Next project: a digital orbital shaker for microplates. It's for small assay labs that mix two or four plates at a time and have very little bench left. I expect about 3,000 a year. I'd like it to cost us no more than 150 euros to build, because the labs buy several and compare prices.

The plates have the standard ANSI/SLAS footprint, 127.76 by 85.48 mm, and four full ones weigh up to 700 g together. The labs' protocols are written for a level 3 mm orbit, so that's fixed, and every well has to get the same motion. They need 100 to 1,000 rpm, held at whatever they set, and a timer in whole minutes up to 90 with a beep at the end. It'll run back to back all day. Plates should go in and out with one hand and no tools, and they mustn't shift at full speed.

Keep it within 210 mm wide, 360 mm deep and 120 mm high without plates, and under 4 kg so anyone can move it. It mustn't rock or wander on a clean, dry bench, full or empty. Power is 230 V, 50 Hz through an ordinary lead, so it needs an IEC 60320 C14 inlet. Rooms are 10 to 35 °C. People will spill on it, so IP21 please, and no finger may reach anything live. The tray area gets wiped with detergent or 70% ethanol.

# The design

**What 1,000 rpm does to a plate**

The orbit's radius is 1.5 mm. At 1,000 rpm (105 rad/s) the plates feel 0.0015 x 105² = 16.5 m/s² sideways. Friction alone would need a coefficient of 1.7, so every plate has to be held. I design the drive for 1,100 rpm, where it is 19.9 m/s². A 175 g plate then pulls with 3.5 N.

The width limit settles the tray. Four plates with their long sides across need 268 mm, against 210 allowed. With the short sides across, the floor is 181 by 268 mm. With its lips it measures 186 by 273, and it sweeps 3 mm more each way. A control panel wholly in front of it would add about 90 mm and pass 360, so the panel runs back under the tray's front edge. The display then has to be read from the front, from less than about 65° above the bench.

**Going round without turning**

One crank moves the tray, but something must stop it from spinning. Two idler cranks would do it, but they need at least four more bearings, and all throws and centres must match or they bind. Sliding guides wear and need grease. I choose leaf springs. Two leaves run forward from an anchor to a small frame and bend sideways. Two more run across from that frame to the table and bend fore and aft. Each pair is a parallelogram, so the table cannot turn and all wells trace the same circle. Nothing rubs.

The leaves are 0.4 mm stainless 301 strip with 50 mm free. At 1.5 mm to either side the stress is 3 x 193,000 x 0.4 x 1.5 / 50² = 139 MPa. Spring-hard strip stands some 400 MPa for endless bending, and about half that where the clamps' edges fret it. All four are straight when the table is on the motor's axis, so their pull always points at that axis and asks no torque of the motor. Slots at one end take up 1 mm of height either way, so the leaves carry none of the table's weight.

That leaves tilt to the crank bearing. A single-row bearing rocks within its clearance, and a tenth of a degree lifts the tray's end by 0.24 mm. I take a sealed double-row angular contact bearing, 10 x 26 x 12 mm.

**Motor and balance**

A brushless motor would be easier at low speed, but it needs a driver and a larger supply. The cost aim decides for a four-pole, capacitor-run mains induction motor fired through a triac. Its synchronous speed is 1,500 rpm, so it drives the crank directly, with no belt. It gives 13.2 W, or 0.115 N m at 1,100 rpm. A disc with 30 slots and an optical fork report the speed, at 50 pulses a second even at 100 rpm.

The motor is 90 mm across and 42 high, and stands upright under the table. Its screws would be hidden by the weights and disc, so it hangs from a 3 mm steel plate. The drive is built on the bench and goes into the housing from below on four screws.

Two 3 mm steel sectors on the crank give 1,470 g mm, which balances 1,470 / 1.5 = 980 g. That is the table and tray with 0.65 kg of plates. Balancing an empty tray looks tempting, but a full load high up would then leave a rocking moment of about 1.4 N m at the bench at 1,000 rpm. With these weights it is about 0.6 N m, full or empty. The price is paid when empty: at 1,100 rpm, 0.65 x 0.0015 x 115² = 13 N stays unbalanced. Ballast in the base would hold the unit better. The mass limit leaves just under 0.8 kg for it, but none is in the model yet.

**Holding plates with one ring**

A four-walled nest needs clearance, and the plate would knock in it about 17 times a second. A spring for each plate means four springs and their fixings. Instead, each plate lies against two tray lips, and one bought silicone O-ring, 35 x 2.5 mm, is stretched round four posts in the gaps between the plates. Each plate's inner corner bends one side of the ring inward, and the ring pushes the plate into its lips. With two plates in, the ring is stretched by 39% and pulls with about 7.9 N. Its legs lean 41.6°, so the push is 2 x 7.9 x sin 41.6° = 10.5 N.

**Shells, spills and mains**

The top shell holds motor and guide in line, takes the motor's heat and has to be earthed. A moulded top would need a metal chassis inside. At 3,000 a year a die casting in A380 pays, with a top 3 mm thick. Its top is an arch that sheds water, with a 2 mm rim round the crank's hole. The tray overhangs the mains inlet by about 60 mm. Two earth screws, one for the inlet and one for the motor, sit on milled, bare bosses.

The base is moulded in flame-retardant PA6-GF30. Its vents are 2.5 mm wide, too narrow for a finger. Side walls 25 mm high and a cross rib carry the front feet, which stand 130 mm apart.

Two keys set tens and units of minutes, a third starts and stops, and a knob sets the speed.

**How each family is made**

- Housing, table and guide frame are die-cast. They need draft, and stock on the seats that are milled.
- Base, anchor, knob, blank panel and window are injection moulded, with even walls. The base needs a side core for the switch.
- Motor plate, disc, weights and tray are laser-cut. The tray is then bent from 1.2 mm 5052, with its corners cut away.
- Leaves and clamp strips, 12,000 and 24,000 a year, are blanked from strip.
- Posts and eccentric are turned, and the feet are moulded in NBR.
- Motor, bearing, inlet, rocker switch, potentiometer, key switches, speed sensor and ring are bought.

**Order of assembly**

The drive goes into the housing first, then the anchor on top. Table, frame and leaves are joined separately and lowered onto the crank. A bar in the eccentric holds it while the journal screw is tightened. The long leaves are clamped to the anchor last, at the height the bearing gives them. Control board, window, overlay, warning label and knob follow, then power board, inlet and wiring. The base closes it with four screws. Tray, posts and ring come last.

**Check against the brief**

- Width, depth and height: met, at 189 x 319 x 108 mm against 210 x 360 x 120, with the orbit and the post tops included.
- Mass: met, 3.2 kg against 4.
- Plates: two or four of the standard footprint fit, four taking 171 by 256 mm of the 181 by 268 mm floor. 700 g is close to the balanced load.
- Orbit: 3 mm by the 1.5 mm throw, with the table kept from turning. To be measured, as is how level it stays.
- Speed: the drive is rated for 1,100 rpm. Steadiness at 100 rpm is to be tested, since it is the hard end for this motor.
- Timer: two digits allow 99 minutes. Timer and beep are to be tested.
- Plates staying put: the ring presses each plate on each of its lips with 10.5 x cos 45° = 7.4 N, about twice the 3.5 N needed. To be tested.
- One-handed loading, no tools: possible, but it has to be learnt. A plate cannot drop straight in. It is tilted about 7°, pushed corner first some 11 mm into the ring, and held until it lies flat. To come out, its outer corner is lifted over the lips. To be tested with users.
- Rocking: I estimate that the least loaded foot keeps about 1.5 N at 1,100 rpm with a full tray. To be tested. A full 1 kg of plates would lift a foot near top speed. Empty, the moment is as large and each foot bears about 1.7 N less, so one may lift near top speed too. Some 0.7 kg of ballast in the base would give that load back.
- Wandering: an empty unit at 1,100 rpm needs a friction of 0.5 to 0.6 by my estimate, so a damp or dusty bench may let it creep. That the feet grip enough on a clean, dry one isn't shown either. To be tested. Spills are expected and it runs all day, so it could creep off the bench and fall on someone. A yellow label of 41 by 17.5 mm beside the display therefore tells users to stand it well back from the edge, and after a spill to stop it and dry the bench and feet. The hazard stays open all the same: before release the base needs ballast and the feet a rubber that grips when wet, and both must be tried on a wet bench. The label is PET, printed on its back so that wiping spares the words. Before release the manual must say the same.
- All-day running at 10 to 35 °C: to be tested. The motor has a thermal cut-out.
- C14 inlet: met by the bought IEC 60320 unit, 250 V and 10 A.
- IP21 and finger safety: designed in by overlaps and narrow vents, to be tested. The tray has no earth wire of its own; the earthed housing and motor frame screen it from the mains.
- Wiping: the bare aluminium tray and posts and the silicone ring should stand mild detergent and ethanol. To be tested. Bleach must be kept off. Strong alkali attacks bare aluminium, so we must ask which detergent the labs use.
- 150 euros: not costed. Parts, tooling and assembly must be priced before release. The mains motor, the leaf guide and the single ring serve it.

design.py (build123d, millimetres) builds the pieces and their assembly, and ends with product, the parts list, where each made piece names the folder of its shop programs. Its other words: bodies: what moves as one, the first standing still; joins: how the copies of a body hold; joints: a tree, each at 0 in the pose drawn; after: joints that move first; holds_by: the pair that keeps a setting, or hand, or load; loose: taken away before the rest moves; stops: copies that meet at the end of a range; loops: pins that close a linkage; followers: pushed along until they touch; springs: their two ends; order: each copy with the way it comes from, and how far; show: about six seconds of the product at work; comes_out: pulls right out; prop: only held or worked on; bends: pressed aside as the other moves; in_place: wound, tied or threaded where it sits; carries: the load of its use; yearly: how many are made in a year; spec: the ratings, loads, sizes and flows of such a product; turn: leaves its place by turning; harnesses: wires and cables with their ends, holds and runs, cut to length. Part 1 of 2:

FILE: design.py
"""Digital orbital shaker for two or four microplates. The mains inlet faces -y, the control panel +y."""
from functools import cache
from math import acos, atan, cos, degrees, radians, sin, sqrt, tan

from build123d import *


# Housing
WIDTH, LENGTH, SKIRT_Z, INNER_WIDTH = 165, 268, 7, 156.4
ARCH_R, CROWN_Y, CROWN_Z = 650, 77, 71.5
WALL, EDGE_R, DRAFT, BOSS_DRAFT, NOSE_LEAN = 3, 1.5, 0.75, 1.5, 14
STEP, STEP_DROP = 0.7, 23
FLUTES, FLUTE_Y, FLUTE_PITCH, FLUTE_R, FLUTE_DEPTH, FLUTE_DROP = 7, 22, 20, 7, 1.2, 35
COLLAR, COLLAR_SLOPE, DECK_Z = (104, 128), 10, 78.5
SHAFT_HOLE, RIM_D, RIM_H = 20, 25, 2  # spill rim round the eccentric
LIP_Z, JOINT_Z, LEDGE_Z, REAR_Y, REAR_T = 60.5, 42, 20.5, 17.25, 2
COLUMN_D, COLUMN_X, COLUMN_Y = 11, 70.5, 10.5
NOSE_Y, NOSE_CORE = 257.2, (258.2, 17, 5.5)  # inside of the nose; y, tip and thickness of the die's blades there
NOSE_CORES = [(-70.5, 7), *[(-10.5 + 24.5 * k, 19.5) for k in range(4)]]  # x and width, beside the knob
BASE_SCREWS, WELL_D = [(s * COLUMN_X, y, z) for y, z in ((33, 52), (232, 34)) for s in (-1, 1)], 7.8
EARTHS, LOCK_WASHER_T, LUG_T = [(s * 66, 84, 58) for s in (-1, 1)], 0.5, 0.8  # one for the inlet, one for the motor
PLAY, COATED_PLAY, STOCK, SPOT_D = 0.2, 0.8, 0.5, 12

# Base, feet and what sits between the shells
BASE_WIDTH, BASE_Y, BASE_Z, BASE_T = 155.2, (0.8, 255.5), 8, 2.2
FOOT_D, REAR_FOOT = 22, (53, 28)
FRONT_FOOT = (65, 184)  # set back and wide, so that all four bear alike and none lifts at the rated load and top speed
SIDE_WALL_Z, FLOOR_RIB, FOOT_RIB_H = 33, (1.4, 4), 6.5  # high side walls and a cross rib carry the front feet to the screws
FEET = [(s * x, y) for x, y in (REAR_FOOT, FRONT_FOOT) for s in (-1, 1)]
FOOT_SEAT, FOOT_SPIGOT, FOOT_BORE, FOOT_SQUEEZE, FOOT_BOSS_H, FOOT_WASHER = 5.2, 6.5, 6.2, 0.3, 11, (9, 4.3, 0.8)  # the washer seats on the base's spigot
VENTS, VENT, VENT_PITCH = 9, (2.5, 36), 7  # under the motor
INLET_X, INLET_Z, INLET_FACE, INLET_BODY, INLET_DEPTH = -48.8, 42.5, (28.5, 31.5), (26.4, 29.4), 24
SOCKET_Z, PIN_PITCH, EARTH_RISE, DRAWER_Z, DRAWER = 5.5, 14, 4, -9, (23, 8.5)  # IEC 60320 C14
BLANK_X, BLANK_Z, BLANK, BLANK_T, BLANK_LAP = 44.5, 37.5, (31.5, 14.5), 1.5, 2.5
BLANK_Y = REAR_Y + REAR_T / 2 + PLAY
LABEL_X, LABEL_Z, LABEL, LABEL_R, LABEL_T = -24.5, 38, (18.5, 6.5), 1.2, 0.2
SWITCH_Y, SWITCH_Z, BEZEL, SWITCH_BODY, SWITCH_DEPTH = 199, 20, (21, 15), (19, 12.8), 14
BAY_W, BAY_FLARE, ROCKER_THROW = 40, 36, 22
SWITCH_PANEL, SWITCH_BARB = 2, 0.7  # the base's wall closes round the switch
TAB, TAB_L, SWITCH_TABS = (4.8, 0.8), 7, (10, 8)  # push-on tabs of inlet and switch

# Inside the mains switch, heights from the rocker's pivot: in each pole a sprung plunger tips a blade over a knife edge
POLES, PARTITION_T, SWITCH_WELL, SWITCH_FLOOR = (-2.85, 2.85), 1, (11.2, 10.4), -12.5
STEM, PIVOT_D, PIVOT_L, SWITCH_PLAY = (4.4, 8.5), 2, 12, 0.06
BLADE, BLADE_Z, BLADE_TILT, CONTACT_X, CONTACT_W = (11, 4.4, 0.5), -10.5, 14, 4.5, 1.5
PLUNGER_BORE, PLUNGER_L, PLUNGER_NOSE, PLUNGER_LIFT = 2.5, 6, 0.8, 1
SPRING_D, SPRING_WIRE, SPRING_FREE, SPRING_RATE, SPRING_SEAT = 2.3, 0.3, 8.5, 1.15, 1.5

# Control panel: x runs to the user's right and y up the slope, from the housing's middle, level with the row of keys
KEY_ROW, OVERLAY_Y, OVERLAY_W, FILM = 166.5, (-24.5, 67.5), 158, 0.25
KEY_XS, KEY_D, KEY_H = (-53, -25.5, -7.5), 10.5, 0.6
KEY_HOLE, KEY_TRAVEL = 22, 0.25  # the film spans this opening and adds 2 to 3 N to the switch's 1.6
WINDOW_X, WINDOW_Y, WINDOW = -16.5, 27, (22.5, 17.5)
PANE, PANE_T = (30.5, 25.5), 1.1  # the window's flange, which the film is stuck to
WINDOW_R = 1  # round corners
WARNING_X, WARNING = -54, (41, 17.5)  # a label on the film, level with the display and read from the same place
KNOB_X, KNOB_D, KNOB_H, KNOB_WALL, KNOB_SET, KNOB_SWING = 44, 35, 12, 2, -45, 140
KNOB_RING_D, KNOB_RING_H = 41, 2.5
SCALE_R, DOT_D, DOT_DEPTH, DOTS = 23.5, 1.5, 0.12, (-110, -95, -82.5, -55, -27.5, 0, 27.5, 55, 82.5, 110)
POT_SHAFT, POT_FLAT, POT_L, POT_HOLE, KNOB_GRIP = 6, 4.5, 25, 8, 6
POT_PINS_Y, POT_LUGS_Y, POT_LUGS = -7.5, -0.5, 8.8  # Alps RK09K, from its shaft
BOARD_T, KEY_SWITCH_H = 1.6, 12
BOARD_DROP = KEY_SWITCH_H - KEY_H + FILM  # the stems reach the keys
KNOB_Z = POT_L - BOARD_DROP - KNOB_H + KNOB_WALL
CONTROL_BOARD, CONTROL_Y, BUZZER = (124, 50), 12, (-38, 29)
CONTROL_HOLES = [(-39, -9), (12, -6), (-56, 31), (54, 24)]
POWER_BOARD, POWER_AT = (130, 48), (2, 172, 46)
POWER_HOLES = [(x, y) for x in (-60, 60) for y in (-19, 19)]

# Drive, about the motor's axis
ORBIT, MOTOR_Y = 3, 87
THROW = ORBIT / 2
MOTOR_D, MOTOR_H, MOTOR_Z, MOTOR_PCD, SPIGOT_D = 90, 42, 55, 56, 22
SHAFT_D, SHAFT_L, SHAFT_FLAT, SHAFT_STEP = 8, 20, 0.5, (10, 4)  # the eccentric stands on the shaft's shoulder
PLATE_T, MOUNTS = 3, [(x, y) for x in (-30, 30) for y in (-42, 42)]
MAINS_TIE, MOTOR_TIE, SENSOR_TIE = (-56, 20), (-24, 55.5), (24, 55.5)  # bars of the motor plate
HUB_D, HUB_H, HUB_Z, NECK_D, SHOULDER_D, BORE_L, LEAD_IN = 30, 7, MOTOR_Z + SHAFT_STEP[1], 16, 12.8, 16.5, 0.3
TOMMY_D, TOMMY_L = 4, 8  # takes the bar that holds the crank while the journal screw is turned
# The two weights give 1,470 g mm and balance 0.65 kg on the tray. They lie lower than the load, so the rocking is alike empty and full.
WEIGHT_R, WEIGHT_T, WEIGHT_ANGLE, WEIGHT_SCREW = 37.5, 3, 150, (11, -4)  # the screws are off centre, so that they fit one way only
DISC_D, DISC_T, DISC_SLOTS, SLOT_R = 90, 0.5, 30, 41.5
SENSOR_Y, SENSOR_PITCH = 51, 22
BEARING_BORE, BEARING_D, BEARING_W, BEARING_Z = 10, 26, 12, 82  # 3000-2RS; its two rows hold the table level
JOURNAL_D, JOURNAL_L, JOURNAL_TAP, SEAT_D = BEARING_BORE - 0.01, BEARING_W - 0.3, 10, BEARING_D + 0.03  # inner ring clamped, outer ring bonded
JOURNAL_WASHER = (15, 5.3, 1.2)  # ISO 7093 M5

# Guide and table, about the table's middle with the crank toward +y, heights from the collar. The guide only keeps the table from turning.
TABLE_Y = MOTOR_Y + THROW
ANCHOR_W, ANCHOR_H, ANCHOR_Y, ANCHOR_FLOOR, ANCHOR_WALL = 97, 13.5, (-63, -51), 1.5, 2.2
ANCHOR_RIBS, RIB_T, ANCHOR_SCREW, ANCHOR_BOSS = (0, 10.5, 21.3, 39.8, 47.6), 1.6, (30, -57), (11.3, 4)
LEAF_L, LEAF_H, LEAF_T, LEAF_Z, LEAF_SLOT = 78, 9, 0.4, 8.5, 5.4  # the slots take up 1 of height either way
CLAMP_L, CLAMP_H, CLAMP_T, CLAMP_PITCH, SEAT_T, ARM_T = 14, 8.5, 1.2, 6.5, 5, 4.4
INSERT_D, INSERT_L = 4, 4
LONG_LEAF_X, LONG_LEAF_Y, CROSS_LEAF_Y = 44, -2, 19
CLAMP_X = (LEAF_L - CLAMP_L) / 2
FRAME_Z, FRAME_T, WEB_T, GUSSET = 1.5, 2.2, 2.5, 8
TABLE, TABLE_Z, TABLE_T, TABLE_RING, TABLE_RING_H, TABLE_HUB, SEAT_LEAD_IN = (97, 104), 16.5, 3.5, 66, 2.5, 31, 0.5

# Tray, about the middle of its floor. It has no earth wire: housing and motor frame, each with its own, screen it from the mains.
TRAY_FLAT, TRAY_LIPS, TRAY_T, LIP_R, LIP_ANGLE, LIP_L = (181, 268), (144, 230), 1.2, 1.2, 110, 3.3
TRAY_Z = DECK_Z + TABLE_Z + TABLE_T + TRAY_T
POST_D, POST_H, POST_R, GROOVE_D, GROOVE_W, RING_Z, CORD = 8, 8, 22, 5.4, 3, 4.2, 2.1
POSTS = [(POST_R, 0), (0, POST_R), (-POST_R, 0), (0, -POST_R)]
SBS, SBS_H, SBS_FLANGE, SBS_R, WELL_PITCH = (85.48, 127.76), 14.35, 6.1, 3.18, 9  # ANSI/SLAS 1 to 4
LOAD_TILT, LOAD_SLIDE = 7, 15  # a plate goes in tilted, its inner corner first
NEST = [(t - p) / 2 for t, p in zip(TRAY_FLAT, SBS)]

PITCH = {3: 0.5, 4: 0.7, 5: 0.8, 6: 1}
CLEAR = {3: 3.4, 4: 4.5, 5: 5.5}  # ISO 273 medium
UP, DOWN = (Align.CENTER, Align.CENTER, Align.MIN), (Align.CENTER, Align.CENTER, Align.MAX)
FLIP = Rot(180, 0, 0)


def slope(angle):
    return tan(radians(angle))


def arch_z(y, depth=0):
    """Height of the arched top, or of a face so far under it."""
    return CROWN_Z - ARCH_R + sqrt((ARCH_R - depth) ** 2 - (y - CROWN_Y) ** 2)


def arch(depth=0):
    """All that lies so far under the arched top."""
    return Solid.make_cylinder(ARCH_R - depth, 2 * WIDTH, Plane((-WIDTH, CROWN_Y, CROWN_Z - ARCH_R), (0, 0, -1), (1, 0, 0)))


def on_panel(x=0, y=0):
    """A place on the curved panel, z along its normal."""
    a = (KEY_ROW - y) / ARCH_R
    return Plane((-x, CROWN_Y + ARCH_R * sin(a), CROWN_Z - ARCH_R * (1 - cos(a))), (-1, 0, 0), (0, sin(a), cos(a))).location


def in_panel(x, y):
    """The same place, seen from the housing's middle, level with the row of keys."""
    return on_panel().inverse() * on_panel(x, y)


def boss(place, d, height, draft=BOSS_DRAFT):
    """A round boss that widens from its free end at place to its root."""
    return place * Solid.make_cone(d / 2, d / 2 + height * slope(draft), height)


def drafted(face, height, draft=DRAFT):
    """A face drawn out along its normal; it narrows by the draft."""
    with BuildPart() as body:
        extrude(face, height, taper=draft)
    return body.part


def pad(x, y, z, size, height, draft=DRAFT, r=0):
    """A drafted block that stands on z, or hangs from it if its height is negative."""
    with BuildSketch(Pos(x, y, z) * (FLIP if height < 0 else Pos())) as plan:
        RectangleRounded(*size, r) if r else Rectangle(*size)
    return drafted(plan.sketch, abs(height), draft)


def tapped(place, d, depth):
    """A blind metric thread that goes in along -z of place, with its core hole three pitches deeper."""
    r, deep = (d - PITCH[d]) / 2, depth + 3 * PITCH[d]
    with BuildPart() as hole:
        with BuildSketch(Plane.XZ):
            Polygon((0, 0), (0, -deep - r / slope(59)), (r, -deep), (r, -depth), (d / 2, -depth), (d / 2, 0), align=None)
        revolve(axis=Axis.Z)
    return place * hole.part


PANEL = on_panel()
DRIVE = Pos(0, MOTOR_Y, 0)
GUIDE = Pos(0, TABLE_Y, DECK_Z)
TRAY = Pos(0, TABLE_Y, TRAY_Z)
POWER = Pos(POWER_AT) * FLIP
PANE_SEAT = on_panel(WINDOW_X, WINDOW_Y) * Pos(0, 0, -FILM - PANE_T)
WARNING_SEAT = on_panel(WARNING_X, WINDOW_Y)
CONTROL = PANEL * Pos(0, 0, -BOARD_DROP)
KNOB = PANEL * Pos(KNOB_X, 0) * Rot(0, 0, -KNOB_SET)
INLET = Plane((INLET_X, REAR_Y, INLET_Z), (1, 0, 0), (0, -1, 0)).location
SWITCH = Plane(((SWITCH_Z - BASE_Z) * slope(DRAFT) - BASE_WIDTH / 2, SWITCH_Y, SWITCH_Z), (0, -1, 0), (-1, 0, slope(DRAFT))).location
ROCKER = SWITCH * Rot(0, ROCKER_THROW / 2, 0)
# Switched off, each plunger's nose stands on the low end of its blade.
PLUNGER_REACH = (-BLADE_Z * cos(radians(BLADE_TILT)) - BLADE[2] - PLUNGER_NOSE) / cos(radians(BLADE_TILT + ROCKER_THROW / 2))
PLUNGER_Z = PLUNGER_L - PLUNGER_NOSE - PLUNGER_REACH
LONG_LEAVES = [Plane((s * LONG_LEAF_X, LONG_LEAF_Y, LEAF_Z), (0, 1, 0), (s, 0, 0)).location for s in (-1, 1)]
CROSS_LINES = [Plane((0, s * CROSS_LEAF_Y, LEAF_Z), (1, 0, 0), (0, s, 0)).location for s in (-1, 1)]
ANCHOR_SEATS = [leaf * Pos(-CLAMP_X, 0) for leaf in LONG_LEAVES]
TABLE_SEATS = [line * Pos(-CLAMP_X, 0) for line in CROSS_LINES]
# The frame's seats lie about the motor's axis, so that all four leaves bend by the throw to either side.
FRAME_SEATS = [Pos(CLAMP_X, -THROW) * line for line in CROSS_LINES] + [leaf * Pos(CLAMP_X, 0) for leaf in LONG_LEAVES]
CROSS_LEAVES = [Pos(0, -THROW / 2) * line * Rot(0, s * degrees(atan(THROW / (2 * CLAMP_X))), 180) for s, line in zip((-1, 1), CROSS_LINES)]
CLAMP_HOLES = [Pos(s * CLAMP_PITCH / 2, 0) for s in (-1, 1)]
ANCHOR_SCREWS = [(s * ANCHOR_SCREW[0], ANCHOR_SCREW[1]) for s in (-1, 1)]
MOTOR_SCREWS = [Rot(0, 0, a) * Pos(MOTOR_PCD / 2, 0) for a in range(45, 360, 90)]
SENSOR_SCREWS = [(s * SENSOR_PITCH / 2, SENSOR_Y) for s in (-1, 1)]
WEIGHT_SCREWS = [(s * WEIGHT_SCREW[0], WEIGHT_SCREW[1]) for s in (-1, 1)]
SET_SCREW = Plane((0, HUB_D / 2, HUB_H / 2), z_dir=(0, 1, 0)).location
TOMMY = Rot(0, 0, 180) * SET_SCREW

# Tapped holes of the housing: mouth, thread, depth
HOUSING_TAPS = [
    *[(Pos(seat) * FLIP, 4, 11) for seat in BASE_SCREWS],
    *[(GUIDE * Pos(x, y), 5, 10) for x, y in ANCHOR_SCREWS],
    *[(POWER * Pos(x, y), 3, 7.5) for x, y in POWER_HOLES]]
# The bosses of these are milled to height and stay free of powder
FACED_TAPS = [*[(DRIVE * Pos(x, y, MOTOR_Z + PLATE_T) * FLIP, 4, 9) for x, y in MOUNTS], *[(Pos(seat) * FLIP, 4, 8) for seat in EARTHS]]
PANEL_TAPS = [(CONTROL * Pos(x, y) * FLIP, 3, 7.5) for x, y in CONTROL_HOLES]
CAST_BOSSES = HOUSING_TAPS + [(place * Pos(0, 0, STOCK), d, depth) for place, d, depth in FACED_TAPS]


def clamp_screws(seats):
    return [seat * hole for seat in seats for hole in CLAMP_HOLES]


def side_x(z):
    """Half the width of the housing above its step; the sides lean in toward the bench."""
    return WIDTH / 2 - (CROWN_Z - z) * slope(DRAFT)


def nose(inset=0):
    """The front face, which leans in toward the bench."""
    return Plane((0, LENGTH, arch_z(LENGTH)), z_dir=(0, 1, -slope(NOSE_LEAN))).offset(-inset)


def housing_outside():
    height = CROWN_Z - SKIRT_Z
    with BuildPart() as body:
        add(pad(0, LENGTH, CROWN_Z + 1, (2 * side_x(CROWN_Z + 1), 2 * LENGTH), -height - 1))
        add(arch(), mode=Mode.INTERSECT)
        split(bisect_by=nose(), keep=Keep.BOTTOM)
        fillet([e for e in body.edges() if e.center().Z > SKIRT_Z + 1], EDGE_R)
        # the step along each side, and the flutes under it
        with BuildPart(mode=Mode.SUBTRACT):
            add(arch(STEP_DROP))
            add(pad(0, CROWN_Y, CROWN_Z, (WIDTH - 2 * STEP, 3 * LENGTH), -CROWN_Z), mode=Mode.SUBTRACT)
        for side in (-1, 1):
            for y in range(FLUTE_Y, FLUTE_Y + FLUTES * FLUTE_PITCH, FLUTE_PITCH):
                z = arch_z(y, FLUTE_DROP)
                with BuildPart(Pos(side * (side_x(z) - STEP + FLUTE_R - FLUTE_DEPTH), y, z) * Rot(0, side * DRAFT, 90 - 90 * side), mode=Mode.SUBTRACT):
                    Cylinder(FLUTE_R, z, align=DOWN)
                    Sphere(FLUTE_R)
        # the collar under the guide
        add(pad(0, TABLE_Y, DECK_Z, COLLAR, -15, -COLLAR_SLOPE, r=3))
        fillet(body.faces().sort_by(Axis.Z)[-1].edges(), 1)
        add(boss(DRIVE * Pos(0, 0, DECK_Z + RIM_H) * FLIP, RIM_D, RIM_H + 1, 10))
        # the overlay's recess, and the ring under the knob
        top, bottom = (on_panel(0, y).position.Y for y in OVERLAY_Y[::-1])
        add(pad(0, (top + bottom) / 2, SKIRT_Z, (OVERLAY_W + 2 * PLAY, bottom - top + 4 * PLAY), CROWN_Z, 0) - arch(FILM), mode=Mode.SUBTRACT)
        with BuildPart(PANEL * Pos(KNOB_X, 0, KNOB_RING_H)) as ring:
            Cone(KNOB_RING_D / 2 + 0.6, KNOB_D / 2 + 0.8, KNOB_RING_H + 1.5, align=DOWN)
            fillet(ring.edges().filter_by(GeomType.CIRCLE).sort_by(SortBy.RADIUS)[0], 2)
    return body.part


def housing_room():
    """The hollow of the housing, with its walls and bosses"""
    foot, tall = LEDGE_Z + PLAY, DECK_Z - LEDGE_Z
    with BuildPart() as room:
        add(pad(0, LENGTH / 2, SKIRT_Z, (INNER_WIDTH, LENGTH + 20), DECK_Z))
        add(arch(WALL), mode=Mode.INTERSECT)
        split(bisect_by=Plane((0, NOSE_Y, SKIRT_Z), z_dir=(0, 1, slope(1))), keep=Keep.BOTTOM)
        fillet([e for e in room.edges() if e.center().Z > JOINT_Z and e.center().Y > 0], EDGE_R)
        add(pad(0, TABLE_Y, DECK_Z - WALL, [v - 2 * WALL for v in COLLAR], -15, -COLLAR_SLOPE, r=2))
        with BuildPart(mode=Mode.SUBTRACT):
            # the lip over the rear recess; the rear wall, notched for inlet and blank, with a hollow column at each end
            add(pad(0, -WALL, LIP_Z, (WIDTH, 4 * WALL), 15, -BOSS_DRAFT))
            with BuildPart():
                add(pad(0, REAR_Y, JOINT_Z + PLAY, (2 * COLUMN_X, REAR_T), 30, -DRAFT))
                with BuildSketch(Plane.XZ.offset(-REAR_Y)):
                    add(rear_ports(COATED_PLAY))
                extrude(amount=WALL, both=True, mode=Mode.SUBTRACT)
                for side in (-1, 1):
                    x = side * COLUMN_X
                    add(boss(Pos(x, COLUMN_Y, foot), COLUMN_D, tall, DRAFT))
                    add(pad(x + side * WALL, COLUMN_Y + 3, foot, (COLUMN_D + 2 * WALL, 9), tall, -DRAFT))
                    add(pad(x + side * 1.8, REAR_Y, foot, (COLUMN_D - 1, 2 * (REAR_Y - COLUMN_Y) - 1), tall, DRAFT, r=2), mode=Mode.SUBTRACT)
            for place, d, depth in CAST_BOSSES:
                add(boss(place * (FLIP if place.position.Z < DECK_Z else Pos(0, 0, -depth - 5)), 2 * d + 0.5, 25))
            # the control board's bosses stand along the pull and end on its slant
            with BuildPart():
                add([boss(Pos(place.position + (0, 1.2, -2)), d + 4.5, 20) for place, d, _ in PANEL_TAPS])
                split(bisect_by=Plane(CONTROL).offset(-STOCK))
    return room.part


def rear_ports(play):
    """The openings for inlet and blank: close in the base, which places them, and wide in the coated housing."""
    with BuildSketch() as ports:
        for x, z, (w, h) in ((INLET_X, INLET_Z, INLET_BODY), (BLANK_X, BLANK_Z, BLANK)):
            side = [((w + play) / 2, z + s * (h + play) / 2) for s in (-1, 1)]
            side.insert(1, ((w + play) / 2 + h / 2 * slope(DRAFT), JOINT_Z))  # drafted both ways from the joint
            with BuildSketch() as port:
                Polygon(*[(x + u, v) for u, v in side], *[(x - u, v) for u, v in side[::-1]], align=None)
                fillet(port.vertices().group_by(Axis.Y)[0] + port.vertices().group_by(Axis.Y)[-1], 2)
    return ports.sketch


def housing_openings():
    """What the upper die forms: openings for eccentric, display and keys, and the inside of the leaning nose."""
    with BuildPart() as openings:
        add(boss(DRIVE * Pos(0, 0, DECK_Z - WALL - 1), SHAFT_HOLE, 2 * WALL + RIM_H, 3))
        under = PANE_SEAT.position - (0, 0, 2 * WALL)
        add(pad(*under, WINDOW, 4 * WALL, -BOSS_DRAFT, r=1))
        with BuildPart():  # the pane's rebate
            add(pad(*under, [v + PLAY for v in PANE], 4 * WALL, -BOSS_DRAFT, r=1))
            split(bisect_by=Plane(PANE_SEAT))
        # one opening for the start key, one for both timer keys
        start, tens, units = (on_panel(x).position - (0, 0, 2.5 * WALL) for x in KEY_XS)
        add(boss(Pos(start), KEY_HOLE, 4 * WALL))
        with BuildSketch(Pos((tens + units) / 2)) as timer:
            SlotCenterToCenter((tens - units).length, KEY_HOLE)
        extrude(timer.sketch, 4 * WALL, taper=-BOSS_DRAFT)
        # blades that reach down through the top, under the overlay
        y, tip, thickness = NOSE_CORE
        with BuildPart():
            add([pad(x, y, tip, (width, thickness), arch_z(y) + WALL - tip, -2, r=1) for x, width in NOSE_CORES])
            split(bisect_by=nose(WALL), keep=Keep.BOTTOM)
    return openings.part


@cache
def housing_casting():
    with BuildPart() as casting:
        add(housing_outside())
        add(housing_room(), mode=Mode.SUBTRACT)
        add(housing_openings(), mode=Mode.SUBTRACT)
        # the flared bay of the mains switch, open toward the bench
        with BuildSketch(Plane.XY.offset(SWITCH_Z + (BEZEL[1] + COATED_PLAY) / 2)):
            with Locations((-WIDTH / 2, SWITCH_Y)):
                Trapezoid(BAY_W, 2 * WALL, BAY_FLARE, rotation=-90, align=(Align.CENTER, Align.MIN))
        extrude(amount=-SWITCH_Z - 5, taper=-BOSS_DRAFT, mode=Mode.SUBTRACT)
        add([boss(place * FLIP, d - PITCH[d] - 0.2, depth, -2) for place, d, depth in CAST_BOSSES if d > 3], mode=Mode.SUBTRACT)
    return casting.part


def make_housing():
    with BuildPart() as housing:
        add(housing_casting())
        with Locations(*[place for place, _, _ in FACED_TAPS + PANEL_TAPS]):
            Cylinder(SPOT_D / 2, 2 * STOCK, align=UP, mode=Mode.SUBTRACT)
        add([tapped(*hole) for hole in HOUSING_TAPS + FACED_TAPS + PANEL_TAPS], mode=Mode.SUBTRACT)
        with Locations(KNOB):
            Cylinder(POT_HOLE / 2, 3 * WALL, mode=Mode.SUBTRACT)
    return housing.part


def base_hollows():
    """What is cored out from below: the rear ledge, the wells of the screws and the pilot holes of the feet"""
    near, far = BASE_Y[0] + BASE_T, REAR_Y - REAR_T / 2 - 0.3
    with BuildPart() as hollows:
        add(pad(0, (near + far) / 2, BASE_Z, (BASE_WIDTH - 2 * BASE_T, far - near), LEDGE_Z - BASE_T - BASE_Z, r=1))
        for x, y, z in BASE_SCREWS:
            add(boss(Pos(x, y, z - BASE_T) * FLIP, WELL_D, z - BASE_T - BASE_Z, DRAFT))
        add([boss(Pos(x, y, FOOT_SEAT), 3, BASE_Z + FOOT_BOSS_H - FOOT_SEAT, -0.5) for x, y in FEET])
    return hollows.part


def switch_cutout():
    """The usual 19.2 x 13 opening of a snap-in rocker, formed by a side core."""
    return pad(0, 0, WALL, [v + PLAY for v in SWITCH_BODY], -2 * WALL, 0).moved(SWITCH)


def make_base():
    length, middle, floor = BASE_Y[1] - BASE_Y[0], sum(BASE_Y) / 2, BASE_Z + BASE_T
    inner_y = REAR_Y + REAR_T / 2 + 0.4
    rear, front = BASE_SCREWS[0][1], BASE_SCREWS[-1][1]
    rib_t, rib_h = FLOOR_RIB
    with BuildPart() as base:
        # a tray whose side walls rise between the screws
        add(pad(0, middle, BASE_Z, (BASE_WIDTH, length), SIDE_WALL_Z - BASE_Z, r=0.8))
        add(pad(0, (inner_y + BASE_Y[1] - BASE_T) / 2, floor, (BASE_WIDTH - 2 * BASE_T, BASE_Y[1] - BASE_T - inner_y), JOINT_Z, -DRAFT, r=1), mode=Mode.SUBTRACT)
        with BuildPart(mode=Mode.SUBTRACT):
            add(pad(0, middle, LEDGE_Z, (WIDTH, LENGTH), JOINT_Z, 0))
            add(pad(0, (rear + front) / 2, LEDGE_Z, (WIDTH, front - rear), JOINT_Z / 2), mode=Mode.SUBTRACT)
        add(switch_cutout(), mode=Mode.SUBTRACT)
        # the upright rear wall, and the ribs that wedge the blank against it
        with BuildPart():
            add(pad(0, REAR_Y, JOINT_Z, (2 * COLUMN_X - COLUMN_D - 1.2, REAR_T), floor - JOINT_Z, -DRAFT))
            with BuildSketch(Plane.XZ.offset(-REAR_Y)):
                add(rear_ports(PLAY))
                with Locations((INLET_X, JOINT_Z)), GridLocations(INLET_BODY[0] + PLAY, 0, 2, 1):  # lead-in
                    RegularPolygon(0.8, 4)
            extrude(amount=WALL, both=True, mode=Mode.SUBTRACT)
        ledge = BLANK_Z - BLANK[1] / 2 - BLANK_LAP
        for x in (BLANK_X - 14, BLANK_X - 1, BLANK_X + 15):
            add(pad(x, inner_y + 4.5, ledge, (1.7, 11), floor - ledge, -0.5))
            add(pad(x, BLANK_Y + BLANK_T + 4.05, BLANK_Z + BLANK[1] / 2, (1.4, 8), -BLANK[1] - BLANK_LAP, -0.5))
        # screw wells, foot bosses with their spigots, and floor ribs
        for x, y, z in BASE_SCREWS:
            add(boss(Pos(x, y, z) * FLIP, WELL_D + 4, z - floor, DRAFT))
        for x, y in FEET:
            add(boss(Pos(x, y, BASE_Z + FOOT_BOSS_H) * FLIP, 7.5, FOOT_BOSS_H - BASE_T, 1))
            add(boss(Pos(x, y, BASE_Z) * FLIP, FOOT_SPIGOT, BASE_Z - FOOT_SEAT, -1))
        for y, height in ((MOTOR_Y - 47, rib_h), (MOTOR_Y + 47, rib_h), (FRONT_FOOT[1], FOOT_RIB_H), (SWITCH_Y + 22, rib_h)):
            add(pad(0, y, floor + height, (BASE_WIDTH - BASE_T, rib_t), -height, -1))
        add(base_hollows(), mode=Mode.SUBTRACT)
        with Locations(*BASE_SCREWS):
            Cylinder(CLEAR[4] / 2, 2 * WALL, mode=Mode.SUBTRACT)
        with BuildSketch(Plane.XY.offset(BASE_Z)):
            with Locations((0, MOTOR_Y)), GridLocations(VENT_PITCH, VENT[1] + 6, VENTS, 2):
                SlotOverall(VENT[1], VENT[0], rotation=90)
            with Locations((-BUZZER[0], SWITCH_Y + 6)), GridLocations(VENT_PITCH - 2, 0, 5, 1):  # for the buzzer
                SlotOverall(VENT[1] / 1.5, VENT[0], rotation=90)
        extrude(amount=BASE_T, mode=Mode.SUBTRACT)
    return base.part


def make_foot():
    bore, seat, well = FOOT_BORE / 2, FOOT_SEAT - FOOT_SQUEEZE, FOOT_WASHER[0] / 2 + PLAY
    with BuildPart() as foot:
        with BuildSketch(Plane.XZ) as section:
            Polygon((bore, BASE_Z), (bore, seat), (well, seat), (well + 0.3, 0), (FOOT_D / 2 - 1, 0), (FOOT_D / 2, BASE_Z), align=None)
            fillet(section.vertices().group_by(Axis.Y)[0].sort_by(Axis.X)[-1], 1.5)
        revolve(axis=Axis.Z)
    return foot.part


def make_blank():
    with BuildPart() as blank:
        add(pad(0, 0, 0, [v + 2 * BLANK_LAP for v in BLANK], -BLANK_T, 2, r=2))  # flange
        add(pad(0, 0, 0, BLANK, BLANK_T, 2, r=2))
    return blank.part


def make_label():
    with BuildPart() as label:
        with BuildSketch():
            RectangleRounded(*LABEL, LABEL_R)
        extrude(amount=LABEL_T)
    return label.part


def overlay_face(drop, margin=0):
    """What lies under the film's face, or a face so far below it: the arch with three embossed keys, in the panel's frame."""
    with BuildPart() as under:
        with BuildSketch(Plane(in_panel(0, OVERLAY_Y[0] - margin) * Pos(0, 0, -drop) * Rot(-90, 0, 0))):
            Rectangle(OVERLAY_W + 2 * margin, 4 * WALL + drop, align=(Align.CENTER, Align.MIN))
        revolve(axis=Axis((0, 0, -ARCH_R), (-1, 0, 0)), revolution_arc=degrees((OVERLAY_Y[1] - OVERLAY_Y[0] + 2 * margin) / ARCH_R))
        with Locations(*[(x, 0, KEY_H - drop) for x in KEY_XS]):
            Cone(KEY_D / 2 + 0.3, KEY_D / 2 - KEY_H, KEY_H + 0.1, align=DOWN)
    return under.part


def make_overlay():
    with BuildPart() as overlay:
        add(overlay_face(0))
        add(overlay_face(FILM, 1), mode=Mode.SUBTRACT)
        with BuildSketch(Plane.XY.offset(1)):
            add(overlay_windows())
        extrude(amount=-2 * WALL, mode=Mode.SUBTRACT)
        with Locations(*scale_dots()):
            Cylinder(DOT_D / 2, 2 * DOT_DEPTH, mode=Mode.SUBTRACT)
    return overlay.part


def overlay_windows():
    with BuildSketch() as windows:
        with Locations((WINDOW_X, WINDOW_Y)):
            RectangleRounded(*WINDOW, WINDOW_R)
        with Locations((KNOB_X, 0)):
            Circle(KNOB_RING_D / 2 + 0.5)
    return windows.sketch


def scale_dots():
    return [in_panel(KNOB_X + SCALE_R * sin(radians(a)), SCALE_R * cos(radians(a))).position for a in DOTS]


def make_window():
    """Curved like the panel: its middle fills the film's opening flush, its flange lies under the film."""
    with BuildPart() as window:
        for size, r, depth in ((PANE, 2, FILM), ([v - PLAY / 2 for v in WINDOW], WINDOW_R, 0)):
            with BuildPart():
                add(pad(0, 0, 0, size, 2 * PANE_T, 2, r=r))
                add(arch(depth).moved(PANE_SEAT.inverse()), mode=Mode.INTERSECT)
    return window.part


def make_warning_label():
    """Curved like the film that it is stuck to."""
    with BuildPart() as label:
        add(pad(0, 0, -1, WARNING, 2, 0, r=LABEL_R))
        add(arch(-LABEL_T).moved(WARNING_SEAT.inverse()), mode=Mode.INTERSECT)
        add(arch().moved(WARNING_SEAT.inverse()), mode=Mode.SUBTRACT)
    return label.part


def pot_section(grow=0):
    """The potentiometer's flatted 6 mm shaft."""
    with BuildSketch() as section:
        Circle((POT_SHAFT + grow) / 2)
        with Locations((0, POT_SHAFT / 2 - POT_FLAT - grow / 2)):
            Rectangle(POT_SHAFT * 2, POT_SHAFT, align=(Align.CENTER, Align.MAX), mode=Mode.SUBTRACT)
    return section.sketch


def make_knob():
    inside = KNOB_H - KNOB_WALL
    with BuildPart() as knob:
        add(boss(Pos(), KNOB_D, KNOB_H, -2.5))
        fillet(knob.faces().sort_by(Axis.Z)[-1].edges(), 0.6)
        add(boss(Pos(), KNOB_D - 2 * KNOB_WALL, inside, -2.5), mode=Mode.SUBTRACT)
        add(drafted(Pos(0, 0, inside) * Rot(0, 180, 0) * pot_section(3), KNOB_GRIP))
        with BuildSketch(Plane.XY.offset(inside)):
            add(pot_section(0.2))
            # three crush ribs, one on the flat, together 0.2 tight
            with Locations(*PolarLocations(POT_SHAFT / 2 + 0.4, 2, 45, 180).locations, (0, POT_SHAFT / 2 - POT_FLAT - 0.4)):
                Circle(0.5, mode=Mode.SUBTRACT)
        extrude(amount=-KNOB_GRIP, mode=Mode.SUBTRACT)
        # the pointer
        with BuildSketch(Plane.XY.offset(KNOB_H)):
            with Locations((0, KNOB_D / 4 - 1)):
                SlotOverall(KNOB_D / 2 - 0.6, 2, rotation=90)
        extrude(amount=0.8, taper=20)
    return knob.part


def make_control_board():
    with BuildPart() as board:
        with BuildSketch():
            with Locations((0, CONTROL_Y)):
                Rectangle(*CONTROL_BOARD)
            with Locations(*CONTROL_HOLES):
                Circle(1.6, mode=Mode.SUBTRACT)
            with Locations((KNOB_X, POT_LUGS_Y)), GridLocations(POT_LUGS, 0, 2, 1):
                SlotOverall(2.1, 1.8, rotation=90, mode=Mode.SUBTRACT)
        extrude(amount=BOARD_T)
    return board.part


def make_power_board():
    with BuildPart() as board:
        with BuildSketch():
            Rectangle(*POWER_BOARD)
            with Locations(*POWER_HOLES):
                Circle(1.6, mode=Mode.SUBTRACT)
        extrude(amount=BOARD_T)
    return board.part


def make_motor_plate():
    (x, y), (tie_x, tie_y) = MOUNTS[-1], MAINS_TIE
    with BuildPart() as plate:
        with BuildSketch() as outline:
            with Locations((0, -y - 6)):
                Rectangle(2 * x + 12, y + SENSOR_TIE[1] + 8.5, align=(Align.CENTER, Align.MIN))
            with Locations((tie_x - 2.5, tie_y)):
                Rectangle(-tie_x, 16, align=(Align.MIN, Align.CENTER))
            fillet(outline.vertices(), 2)
            # a slot behind each bar for a cable tie
            with Locations(Pos(tie_x + 4, tie_y) * Rot(0, 0, 90), *[Pos(x, y - 4) for x, y in (MOTOR_TIE, SENSOR_TIE)]):
                SlotOverall(7, 3, mode=Mode.SUBTRACT)
            Circle(SPIGOT_D / 2 + 0.1, mode=Mode.SUBTRACT)
            with Locations(*MOUNTS, *[place.position for place in MOTOR_SCREWS]):
                Circle(CLEAR[4] / 2, mode=Mode.SUBTRACT)
            with Locations(*SENSOR_SCREWS):
                Circle(1.5, mode=Mode.SUBTRACT)
        extrude(amount=PLATE_T)
    return plate.part


def make_eccentric():
    seat = BEARING_Z - HUB_Z
    top = seat + JOURNAL_L
    with BuildPart() as eccentric:
        Cylinder(HUB_D / 2, HUB_H, align=UP)
        Cylinder(NECK_D / 2, seat - 1, align=UP)
        with Locations((0, THROW)):
            Cylinder(SHOULDER_D / 2, seat, align=UP)
            Cylinder(JOURNAL_D / 2, top, align=UP)
        chamfer(eccentric.faces().sort_by(Axis.Z)[-1].edges(), 0.4)
        Cylinder(SHAFT_D / 2, BORE_L, align=UP, mode=Mode.SUBTRACT)
        Cone(SHAFT_D / 2 + LEAD_IN, SHAFT_D / 2, LEAD_IN, align=UP, mode=Mode.SUBTRACT)
        with BuildSketch(Plane.XZ):
            Polygon((0, 0), (3.9, 0), (3.9, BORE_L + 1), (0, BORE_L + 1 + 3.9 / slope(59)), align=None)
        revolve(axis=Axis.Z, mode=Mode.SUBTRACT)
        add(tapped(Pos(0, THROW, top), 5, JOURNAL_TAP), mode=Mode.SUBTRACT)
        with Locations(*WEIGHT_SCREWS):
            Cylinder(1.5, HUB_H, align=UP, mode=Mode.SUBTRACT)
        with Locations(SET_SCREW):
            Cylinder(2, HUB_D / 2, align=DOWN, mode=Mode.SUBTRACT)
        with Locations(TOMMY):
            Cylinder(TOMMY_D / 2, TOMMY_L, align=DOWN, mode=Mode.SUBTRACT)
    return eccentric.part


def hub_holes():
    with BuildSketch() as holes:
        Circle(NECK_D / 2 + 0.1)
        with Locations(*WEIGHT_SCREWS):
            Circle(CLEAR[3] / 2)
    return holes.sketch


def make_counterweight():
    x, y = WEIGHT_R * sin(radians(WEIGHT_ANGLE / 2)), -WEIGHT_R * cos(radians(WEIGHT_ANGLE / 2))
    with BuildPart() as weight:
        with BuildSketch() as outline:
            with BuildLine():
                ThreePointArc((-x, y), (0, -WEIGHT_R), (x, y))
                Polyline((x, y), (0, 0), (-x, y))
            make_face()
            Circle(HUB_D / 2 + 1)
            fillet([v for v in outline.vertices() if v.Y < -1], 2)
            add(hub_holes(), mode=Mode.SUBTRACT)
        extrude(amount=WEIGHT_T)
    return weight.part


def make_slotted_disc():
    with BuildPart() as disc:
        with BuildSketch():
            Circle(DISC_D / 2)
            add(hub_holes(), mode=Mode.SUBTRACT)
            with PolarLocations(SLOT_R, DISC_SLOTS):
                SlotOverall(4.5, 2.5, mode=Mode.SUBTRACT)
        extrude(amount=DISC_T)
    return disc.part


def seat_block(seat, z, height):
    """The drafted block behind one end of a leaf, from its free end at z, with stock on the leaf's seat."""
    at = (seat * Pos(0, 0, STOCK - SEAT_T / 2)).position
    size = (SEAT_T, CLAMP_L - 1) if abs(at.X) > LEAF_L / 2 else (CLAMP_L - 1, SEAT_T)
    return pad(at.X, at.Y, z, size, height, -BOSS_DRAFT)


def seat_cuts(seats, open_to):
    """Each seat is milled square and tapped. It is open above (1) or below (-1); on the other side a ledge lines up the leaf's edge."""
    with BuildPart() as cuts:
        with Locations(*[Pos(0, 0, open_to * PLAY) * seat for seat in seats]):
            Box(CLAMP_L + 2, LEAF_H + 2 * PLAY, 2, align=UP)
        with Locations(*clamp_screws(seats)):
            Cylinder(1.5, SEAT_T + 0.5, align=DOWN)
    return cuts.part


def make_anchor():
    (rear, front), (boss_d, boss_h) = ANCHOR_Y, ANCHOR_BOSS
    with BuildPart() as anchor:
        add(pad(0, (rear + front) / 2, 0, (ANCHOR_W, front - rear), ANCHOR_FLOOR, 1))
        add(pad(0, front + ANCHOR_WALL / 2, 0, (ANCHOR_W, ANCHOR_WALL + 0.4), ANCHOR_H, 1))
        with BuildPart():
            for x in {s * x for x in ANCHOR_RIBS for s in (-1, 1)}:
                add(pad(x, (rear + front) / 2 + 0.6, 0, (RIB_T, front - rear), ANCHOR_H, 0.5))
            split(bisect_by=Plane((0, rear, ANCHOR_FLOOR), z_dir=(0, ANCHOR_FLOOR - ANCHOR_H, front - rear)), keep=Keep.BOTTOM)
        for x, y in ANCHOR_SCREWS:
            add(boss(Pos(x, y), boss_d, boss_h, -1))
            add(pad(x, front - 1, 0, (boss_d / 2, 3), boss_h, 1))
        with Locations(*ANCHOR_SCREWS):
            Cylinder(CLEAR[5] / 2, boss_h, align=UP, mode=Mode.SUBTRACT)
        # two arms with threaded inserts for the long leaves
        end = LONG_LEAF_Y - CLAMP_X + CLAMP_L / 2
        for side in (-1, 1):
            with BuildPart():
                add(pad(side * LONG_LEAF_X, (front + 1 + end) / 2, LEAF_Z, (2 * ARM_T, end - front - 1), -LEAF_Z, -0.6))
                add(pad(side * LONG_LEAF_X, (front + 1 + end) / 2, LEAF_Z, (2 * ARM_T, end - front - 1), ANCHOR_H - LEAF_Z, 0.6))
                split(bisect_by=Plane.YZ.offset(side * LONG_LEAF_X), keep=Keep.BOTTOM if side > 0 else Keep.TOP)
        with Locations(*clamp_screws(ANCHOR_SEATS)):
            Cylinder(INSERT_D / 2, ARM_T + 1, align=DOWN, mode=Mode.SUBTRACT)
    return anchor.part


def make_leaf():
    """A guide leaf, clamped at both ends; the slotted end points toward the anchor"""
    with BuildPart() as leaf:
        with BuildSketch():
            RectangleRounded(LEAF_L, LEAF_H, 1)
            with Locations((CLAMP_X, 0)), Locations(*CLAMP_HOLES):
                Circle(CLEAR[3] / 2, mode=Mode.SUBTRACT)
            with Locations((-CLAMP_X, 0)), Locations(*CLAMP_HOLES):
                SlotOverall(LEAF_SLOT, CLEAR[3], rotation=90, mode=Mode.SUBTRACT)
        extrude(amount=LEAF_T)
    return leaf.part


def make_clamp_strip():
    """Presses one end of a leaf on its seat"""
    with BuildPart() as strip:
        with BuildSketch():
            RectangleRounded(CLAMP_L, CLAMP_H, 1.5)
            with Locations(*CLAMP_HOLES):
                Circle(CLEAR[3] / 2, mode=Mode.SUBTRACT)
        extrude(amount=CLAMP_T)
    return strip.part


def frame_casting():
    """An L that links the tips of the long leaves to the roots of the cross leaves"""
    bar_y, floor, top = LONG_LEAF_Y + CLAMP_X, FRAME_Z + FRAME_T, LEAF_Z + LEAF_H / 2
    with BuildPart() as frame:
        with BuildSketch(Plane.XY.offset(FRAME_Z)) as plan:
            with Locations((0, bar_y)):
                Rectangle(2 * LONG_LEAF_X + 2, CLAMP_L)
            with Locations((CLAMP_X, bar_y)):
                Rectangle(CLAMP_L, bar_y + CROSS_LEAF_Y + THROW + 1, align=(Align.CENTER, Align.MAX))
            chamfer(plan.vertices().sort_by_distance((0, bar_y / 2, FRAME_Z))[0], GUSSET)
        extrude(amount=FRAME_T, taper=2)
        add([seat_block(seat, top, floor - top) for seat in FRAME_SEATS])
        add(pad(CLAMP_X, -THROW, floor, (WEB_T, 2 * CROSS_LEAF_Y - SEAT_T), top - floor, 2))
        add(pad(-10, bar_y, floor, (2 * CLAMP_X, WEB_T), top - floor, 2))
    return frame.part


def make_guide_frame():
    with BuildPart() as frame:
        add(frame_casting())
        add(seat_cuts(FRAME_SEATS, 1), mode=Mode.SUBTRACT)
    return frame.part

def table_casting():
    hub_z, low = BEARING_Z - DECK_Z, LEAF_Z - LEAF_H / 2
    with BuildPart() as table:
        add(pad(0, 0, TABLE_Z + TABLE_T, TABLE, -TABLE_T, 5, r=2))
        add(boss(Pos(0, 0, TABLE_Z - TABLE_RING_H), TABLE_RING, TABLE_RING_H, 3))
        add(boss(Pos(0, 0, TABLE_Z - TABLE_RING_H), TABLE_RING - 2 * WALL, TABLE_RING_H, -3), mode=Mode.SUBTRACT)
        # ribs, screw bosses, bearing hub and the lugs of the cross leaves
        for size in ((TABLE_RING - WALL, WALL), (WALL, TABLE_RING - WALL)):
            add(pad(0, 0, TABLE_Z, size, -TABLE_RING_H, 3))
        add([boss(Pos(x, y, TABLE_Z - TABLE_RING_H), 7, TABLE_RING_H, 3) for x, y in POSTS])
        add(boss(Pos(0, 0, hub_z), TABLE_HUB, TABLE_Z - hub_z))
        add([seat_block(seat, low, TABLE_Z - low) for seat in TABLE_SEATS])
        add(pad(-CLAMP_X, 0, TABLE_Z, (WEB_T, 2 * CROSS_LEAF_Y - SEAT_T), low - TABLE_Z, 2))
        add(boss(Pos(0, 0, hub_z), BEARING_D - 0.8, BEARING_W - 0.4, -2), mode=Mode.SUBTRACT)
        add(boss(Pos(0, 0, hub_z), BEARING_D - 2.2, TABLE_Z + TABLE_T - hub_z, -2), mode=Mode.SUBTRACT)
    return table.part


def make_table():
    with BuildPart() as table:
        add(table_casting())
        with Locations((0, 0, BEARING_Z - DECK_Z)):
            Cylinder(SEAT_D / 2, BEARING_W, align=UP, mode=Mode.SUBTRACT)
            Cone(SEAT_D / 2 + SEAT_LEAD_IN, SEAT_D / 2, SEAT_LEAD_IN, align=UP, mode=Mode.SUBTRACT)
        with Locations(*POSTS):
            Cylinder(1.5, 2 * TABLE_Z, align=UP, mode=Mode.SUBTRACT)
        add(seat_cuts(TABLE_SEATS, -1), mode=Mode.SUBTRACT)
    return table.part


def tray_floor():
    (w, l), (across, along) = TRAY_FLAT, TRAY_LIPS
    quarter = [(w / 2, along / 2), (across / 2, l / 2)]
    half = quarter + [(-x, y) for x, y in quarter[::-1]]
    with BuildSketch() as floor:
        Polygon(*half, *[(-x, -y) for x, y in half], align=None)
        with Locations(*POSTS):
            Circle(CLEAR[3] / 2, mode=Mode.SUBTRACT)
    return floor.sketch


def make_tray():
    """Four corners for SBS plates: the tip of each lip stands over the end of the flat floor and bears on the flange."""
    with BuildPart() as tray:
        extrude(tray_floor(), -TRAY_T)
        for turn in range(4):
            reach, length = TRAY_FLAT[turn % 2] / 2, TRAY_LIPS[1 - turn % 2]
            with BuildSketch(Rot(0, 0, 90 * turn) * Plane.XZ.location):
                with BuildLine():
                    bend = CenterArc((reach, LIP_R), LIP_R + TRAY_T / 2, -90, LIP_ANGLE)
                    PolarLine(bend @ 1, LIP_L, LIP_ANGLE)
                trace(line_width=TRAY_T)
            extrude(amount=length / 2, both=True)
    return tray.part


def make_post():
    with BuildPart() as post:
        Cylinder(POST_D / 2, POST_H, align=UP)
        chamfer(post.faces().sort_by(Axis.Z)[-1].edges(), 0.3)
        with BuildSketch(Plane.XZ):
            with Locations(((GROOVE_D + GROOVE_W) / 2, RING_Z)):
                Circle(GROOVE_W / 2)
        revolve(axis=Axis.Z, mode=Mode.SUBTRACT)
        with Locations((0, 0, POST_H)):
            CounterSinkHole(CLEAR[3] / 2, 3.36, counter_sink_angle=90)
    return post.part


# Bought parts

def make_ring():
    """The O-ring, stretched by two fifths (by half with four plates) and so thinned; each plate's inner corner bends one side in and is pushed out with 10.5 N."""
    round_post, round_plate = (GROOVE_D + CORD) / 2 - 0.1, 0.2 - SBS_R - CORD / 2
    corner = Vector(*[n - p / 2 + SBS_R for n, p in zip(NEST, SBS)])
    wraps = [(Vector(POSTS[0]), round_post), (corner, round_plate), (Vector(POSTS[1]), round_post)]
    wraps += [(-c, r) for c, r in wraps]
    spans = []
    for (a, ra), (b, rb) in zip(wraps, wraps[1:] + wraps[:1]):
        out = (b - a).normalized().rotate(Axis.Z, -degrees(acos((ra - rb) / (b - a).length)))
        spans.append((a + out * ra, b + out * rb))
    with BuildPart() as ring:
        with BuildLine() as path:
            for (a, b), (c, _) in zip(spans, spans[1:] + spans[:1]):
                TangentArc(b, c, tangent=Line(a, b) % 1)
        with BuildSketch(Plane(spans[0][0], z_dir=spans[0][1] - spans[0][0])):
            Circle(CORD / 2)
        sweep(path=path.wire())
    return ring.part


def make_microplate():
    with BuildPart() as plate:
        add(pad(0, 0, 0, SBS, SBS_FLANGE, 0, r=SBS_R))
        add(pad(0, 0, 0, [v - 3.6 for v in SBS], SBS_H, 0, r=2))
        add(pad(0, 0, 0, [v - 6 for v in SBS], 2, 0, r=1), mode=Mode.SUBTRACT)
        with Locations((0, 0, SBS_H)), GridLocations(WELL_PITCH, WELL_PITCH, 8, 12):
            Hole(3.4, 11)
    return plate.part


def make_motor():
    with BuildPart() as motor:
        Cylinder(MOTOR_D / 2, MOTOR_H, align=DOWN)
        chamfer(motor.edges().filter_by(GeomType.CIRCLE), 2)
        Cylinder(SPIGOT_D / 2, 2, align=UP)
        with Locations((0, 0, 2)):
            Hole(SHAFT_STEP[0] / 2 + 0.03, 32)
        with Locations(*MOTOR_SCREWS):
            Hole(2, 8)
    return motor.part


def make_motor_shaft():
    with BuildPart() as shaft:
        with Locations((0, 0, SHAFT_L)):
            Cylinder(SHAFT_D / 2 - 0.005, SHAFT_L, align=DOWN)
        with Locations((0, 0, SHAFT_STEP[1])):
            Cylinder(SHAFT_STEP[0] / 2, SHAFT_STEP[1] + 30, align=DOWN)
        with Locations((0, SHAFT_D - SHAFT_FLAT, SHAFT_L)):
            Box(SHAFT_D, SHAFT_D, SHAFT_L - SHAFT_STEP[1] - 1, align=DOWN, mode=Mode.SUBTRACT)
    return shaft.part


def make_sensor():
    gap_z = HUB_Z + HUB_H + DISC_T / 2 - MOTOR_Z - PLATE_T
    with BuildPart() as sensor:
        with Locations((0, SENSOR_Y - 4)):
            Box(8, 16, gap_z + 5, align=UP)
        with Locations((0, DISC_D / 2 - 8, gap_z)):
            Box(8, 20, 3, mode=Mode.SUBTRACT)
        with BuildSketch():
            with Locations((0, SENSOR_Y)):
                SlotCenterToCenter(SENSOR_PITCH, 7)
            with Locations(*SENSOR_SCREWS):
                Circle(1.6, mode=Mode.SUBTRACT)
        extrude(amount=PLATE_T)
    return sensor.part


def make_annulus(outside, inside, height):
    """A washer, one ring of the bearing, or a coil spring as fitted."""
    with BuildPart() as ring:
        Cylinder(outside / 2, height, align=UP)
        Cylinder(inside / 2, height, align=UP, mode=Mode.SUBTRACT)
    return ring.part


def make_insert():
    with BuildPart() as insert:
        Cylinder(INSERT_D / 2, INSERT_L, align=DOWN)
        Hole(1.5)
    return insert.part


INLET_FRONT = REAR_T / 2 + 2.3
INLET_PINS = [(-PIN_PITCH / 2, SOCKET_Z - EARTH_RISE / 2), (PIN_PITCH / 2, SOCKET_Z - EARTH_RISE / 2), (0, SOCKET_Z + EARTH_RISE / 2)]


def make_inlet():
    """IEC 60320 C14 with a two-fuse drawer; flange and collar straddle the rear wall."""
    with BuildPart() as inlet:
        add(pad(0, 0, INLET_FRONT, INLET_BODY, -INLET_DEPTH, 0, r=2))
        add(pad(0, 0, INLET_FRONT, INLET_FACE, -2, 0, r=3))
        add(pad(0, 0, -INLET_FRONT + 1.8, INLET_FACE, -1.5, 0, r=3))
        with BuildSketch(Plane.XY.offset(INLET_FRONT)) as socket:
            with Locations((0, SOCKET_Z)):
                Rectangle(24, 16)
            chamfer(socket.vertices().group_by(Axis.Y)[-1], 4.5)
            fillet(socket.vertices().group_by(Axis.Y)[0], 3)
        extrude(amount=-17, mode=Mode.SUBTRACT)
        add(pad(0, DRAWER_Z, INLET_FRONT, [v + 0.3 for v in DRAWER], 1 - INLET_DEPTH, 0), mode=Mode.SUBTRACT)
        add(pad(0, DRAWER_Z + DRAWER[1] / 2 + 1, INLET_FRONT, (10, 3), -2, 0), mode=Mode.SUBTRACT)
        with Locations(*[(x, y, INLET_FRONT - INLET_DEPTH) for x, y in INLET_PINS]):
            Box(TAB[1], TAB[0], TAB_L, align=DOWN)
    return inlet.part


def make_inlet_pin(length):
    with BuildPart() as pin:
        Box(2, 4, length, align=UP)
        chamfer(pin.faces().sort_by(Axis.Z)[-1].edges(), 0.5)
    return pin.part


def make_fuse_drawer():
    with BuildPart() as drawer:
        Box(*DRAWER, INLET_DEPTH - 1, align=DOWN)
        with Locations((0, DRAWER[1] / 2 + 0.9)):
            Box(9.7, 1.8, 1.5, align=DOWN)
        with Locations((0, 0, -2)), GridLocations(11, 0, 2, 1):
            Hole(2.63, INLET_DEPTH)
        with Locations((0, 0, 0)):
            Box(*DRAWER, 2, align=DOWN)
    return drawer.part


def make_fuse():
    with BuildPart() as fuse:
        Cylinder(2.6, 20, align=DOWN)
    return fuse.part


def make_switch():
    with BuildPart() as switch:
        Box(*BEZEL, 2, align=UP)
        Box(*SWITCH_BODY, SWITCH_DEPTH, align=DOWN)
        with BuildSketch(Plane.XZ):  # its sprung wings behind the wall
            x = SWITCH_BODY[0] / 2
            Polygon((-x - SWITCH_BARB, -SWITCH_PANEL), (-x, -SWITCH_DEPTH / 2), (x, -SWITCH_DEPTH / 2), (x + SWITCH_BARB, -SWITCH_PANEL), align=None)
        extrude(amount=3, both=True)
        with Locations((0, 0, 2)):
            Box(16.4, SWITCH_WELL[1], 7, align=DOWN, mode=Mode.SUBTRACT)
        # the blades' well and the rocker's bearings
        Box(*SWITCH_WELL, -SWITCH_FLOOR, align=DOWN, mode=Mode.SUBTRACT)
        Cylinder(PIVOT_D / 2, PIVOT_L + PLAY, rotation=(90, 0, 0), mode=Mode.SUBTRACT)
        with BuildSketch(Plane.XZ):  # the wall between the poles; its notch stops the rocker's stem both ways
            with Locations((0, SWITCH_FLOOR)):
                Rectangle(SWITCH_WELL[0], -SWITCH_FLOOR / 2, align=(Align.CENTER, Align.MIN))
            with Locations(*[Rot(0, 0, s * ROCKER_THROW / 2) for s in (-1, 1)]):
                Rectangle(STEM[0], STEM[1] + 2 * PLAY, align=(Align.CENTER, Align.MAX), mode=Mode.SUBTRACT)
        extrude(amount=PARTITION_T / 2, both=True)
        # each pole's knife edge (on the supply tab), contact (on the load tab) and dead rest, in one with the case
        with BuildSketch(*[Plane.XZ.offset(y) for y in POLES]):
            with Locations((0, SWITCH_FLOOR)):
                Polygon((-CONTACT_W / 2, 0), (CONTACT_W / 2, 0), (0, BLADE_Z - SWITCH_FLOOR), align=None)
                with GridLocations(2 * CONTACT_X - CONTACT_W, 0, 2, 1):
                    Rectangle(CONTACT_W, BLADE_Z - CONTACT_X * slope(BLADE_TILT) - SWITCH_FLOOR, align=(Align.CENTER, Align.MIN))
        extrude(amount=BLADE[1] / 2, both=True)
        with Locations((0, 0, -SWITCH_DEPTH)), GridLocations(*SWITCH_TABS, 2, 2):
            Box(TAB[1], TAB[0], TAB_L, align=DOWN)
    return switch.part
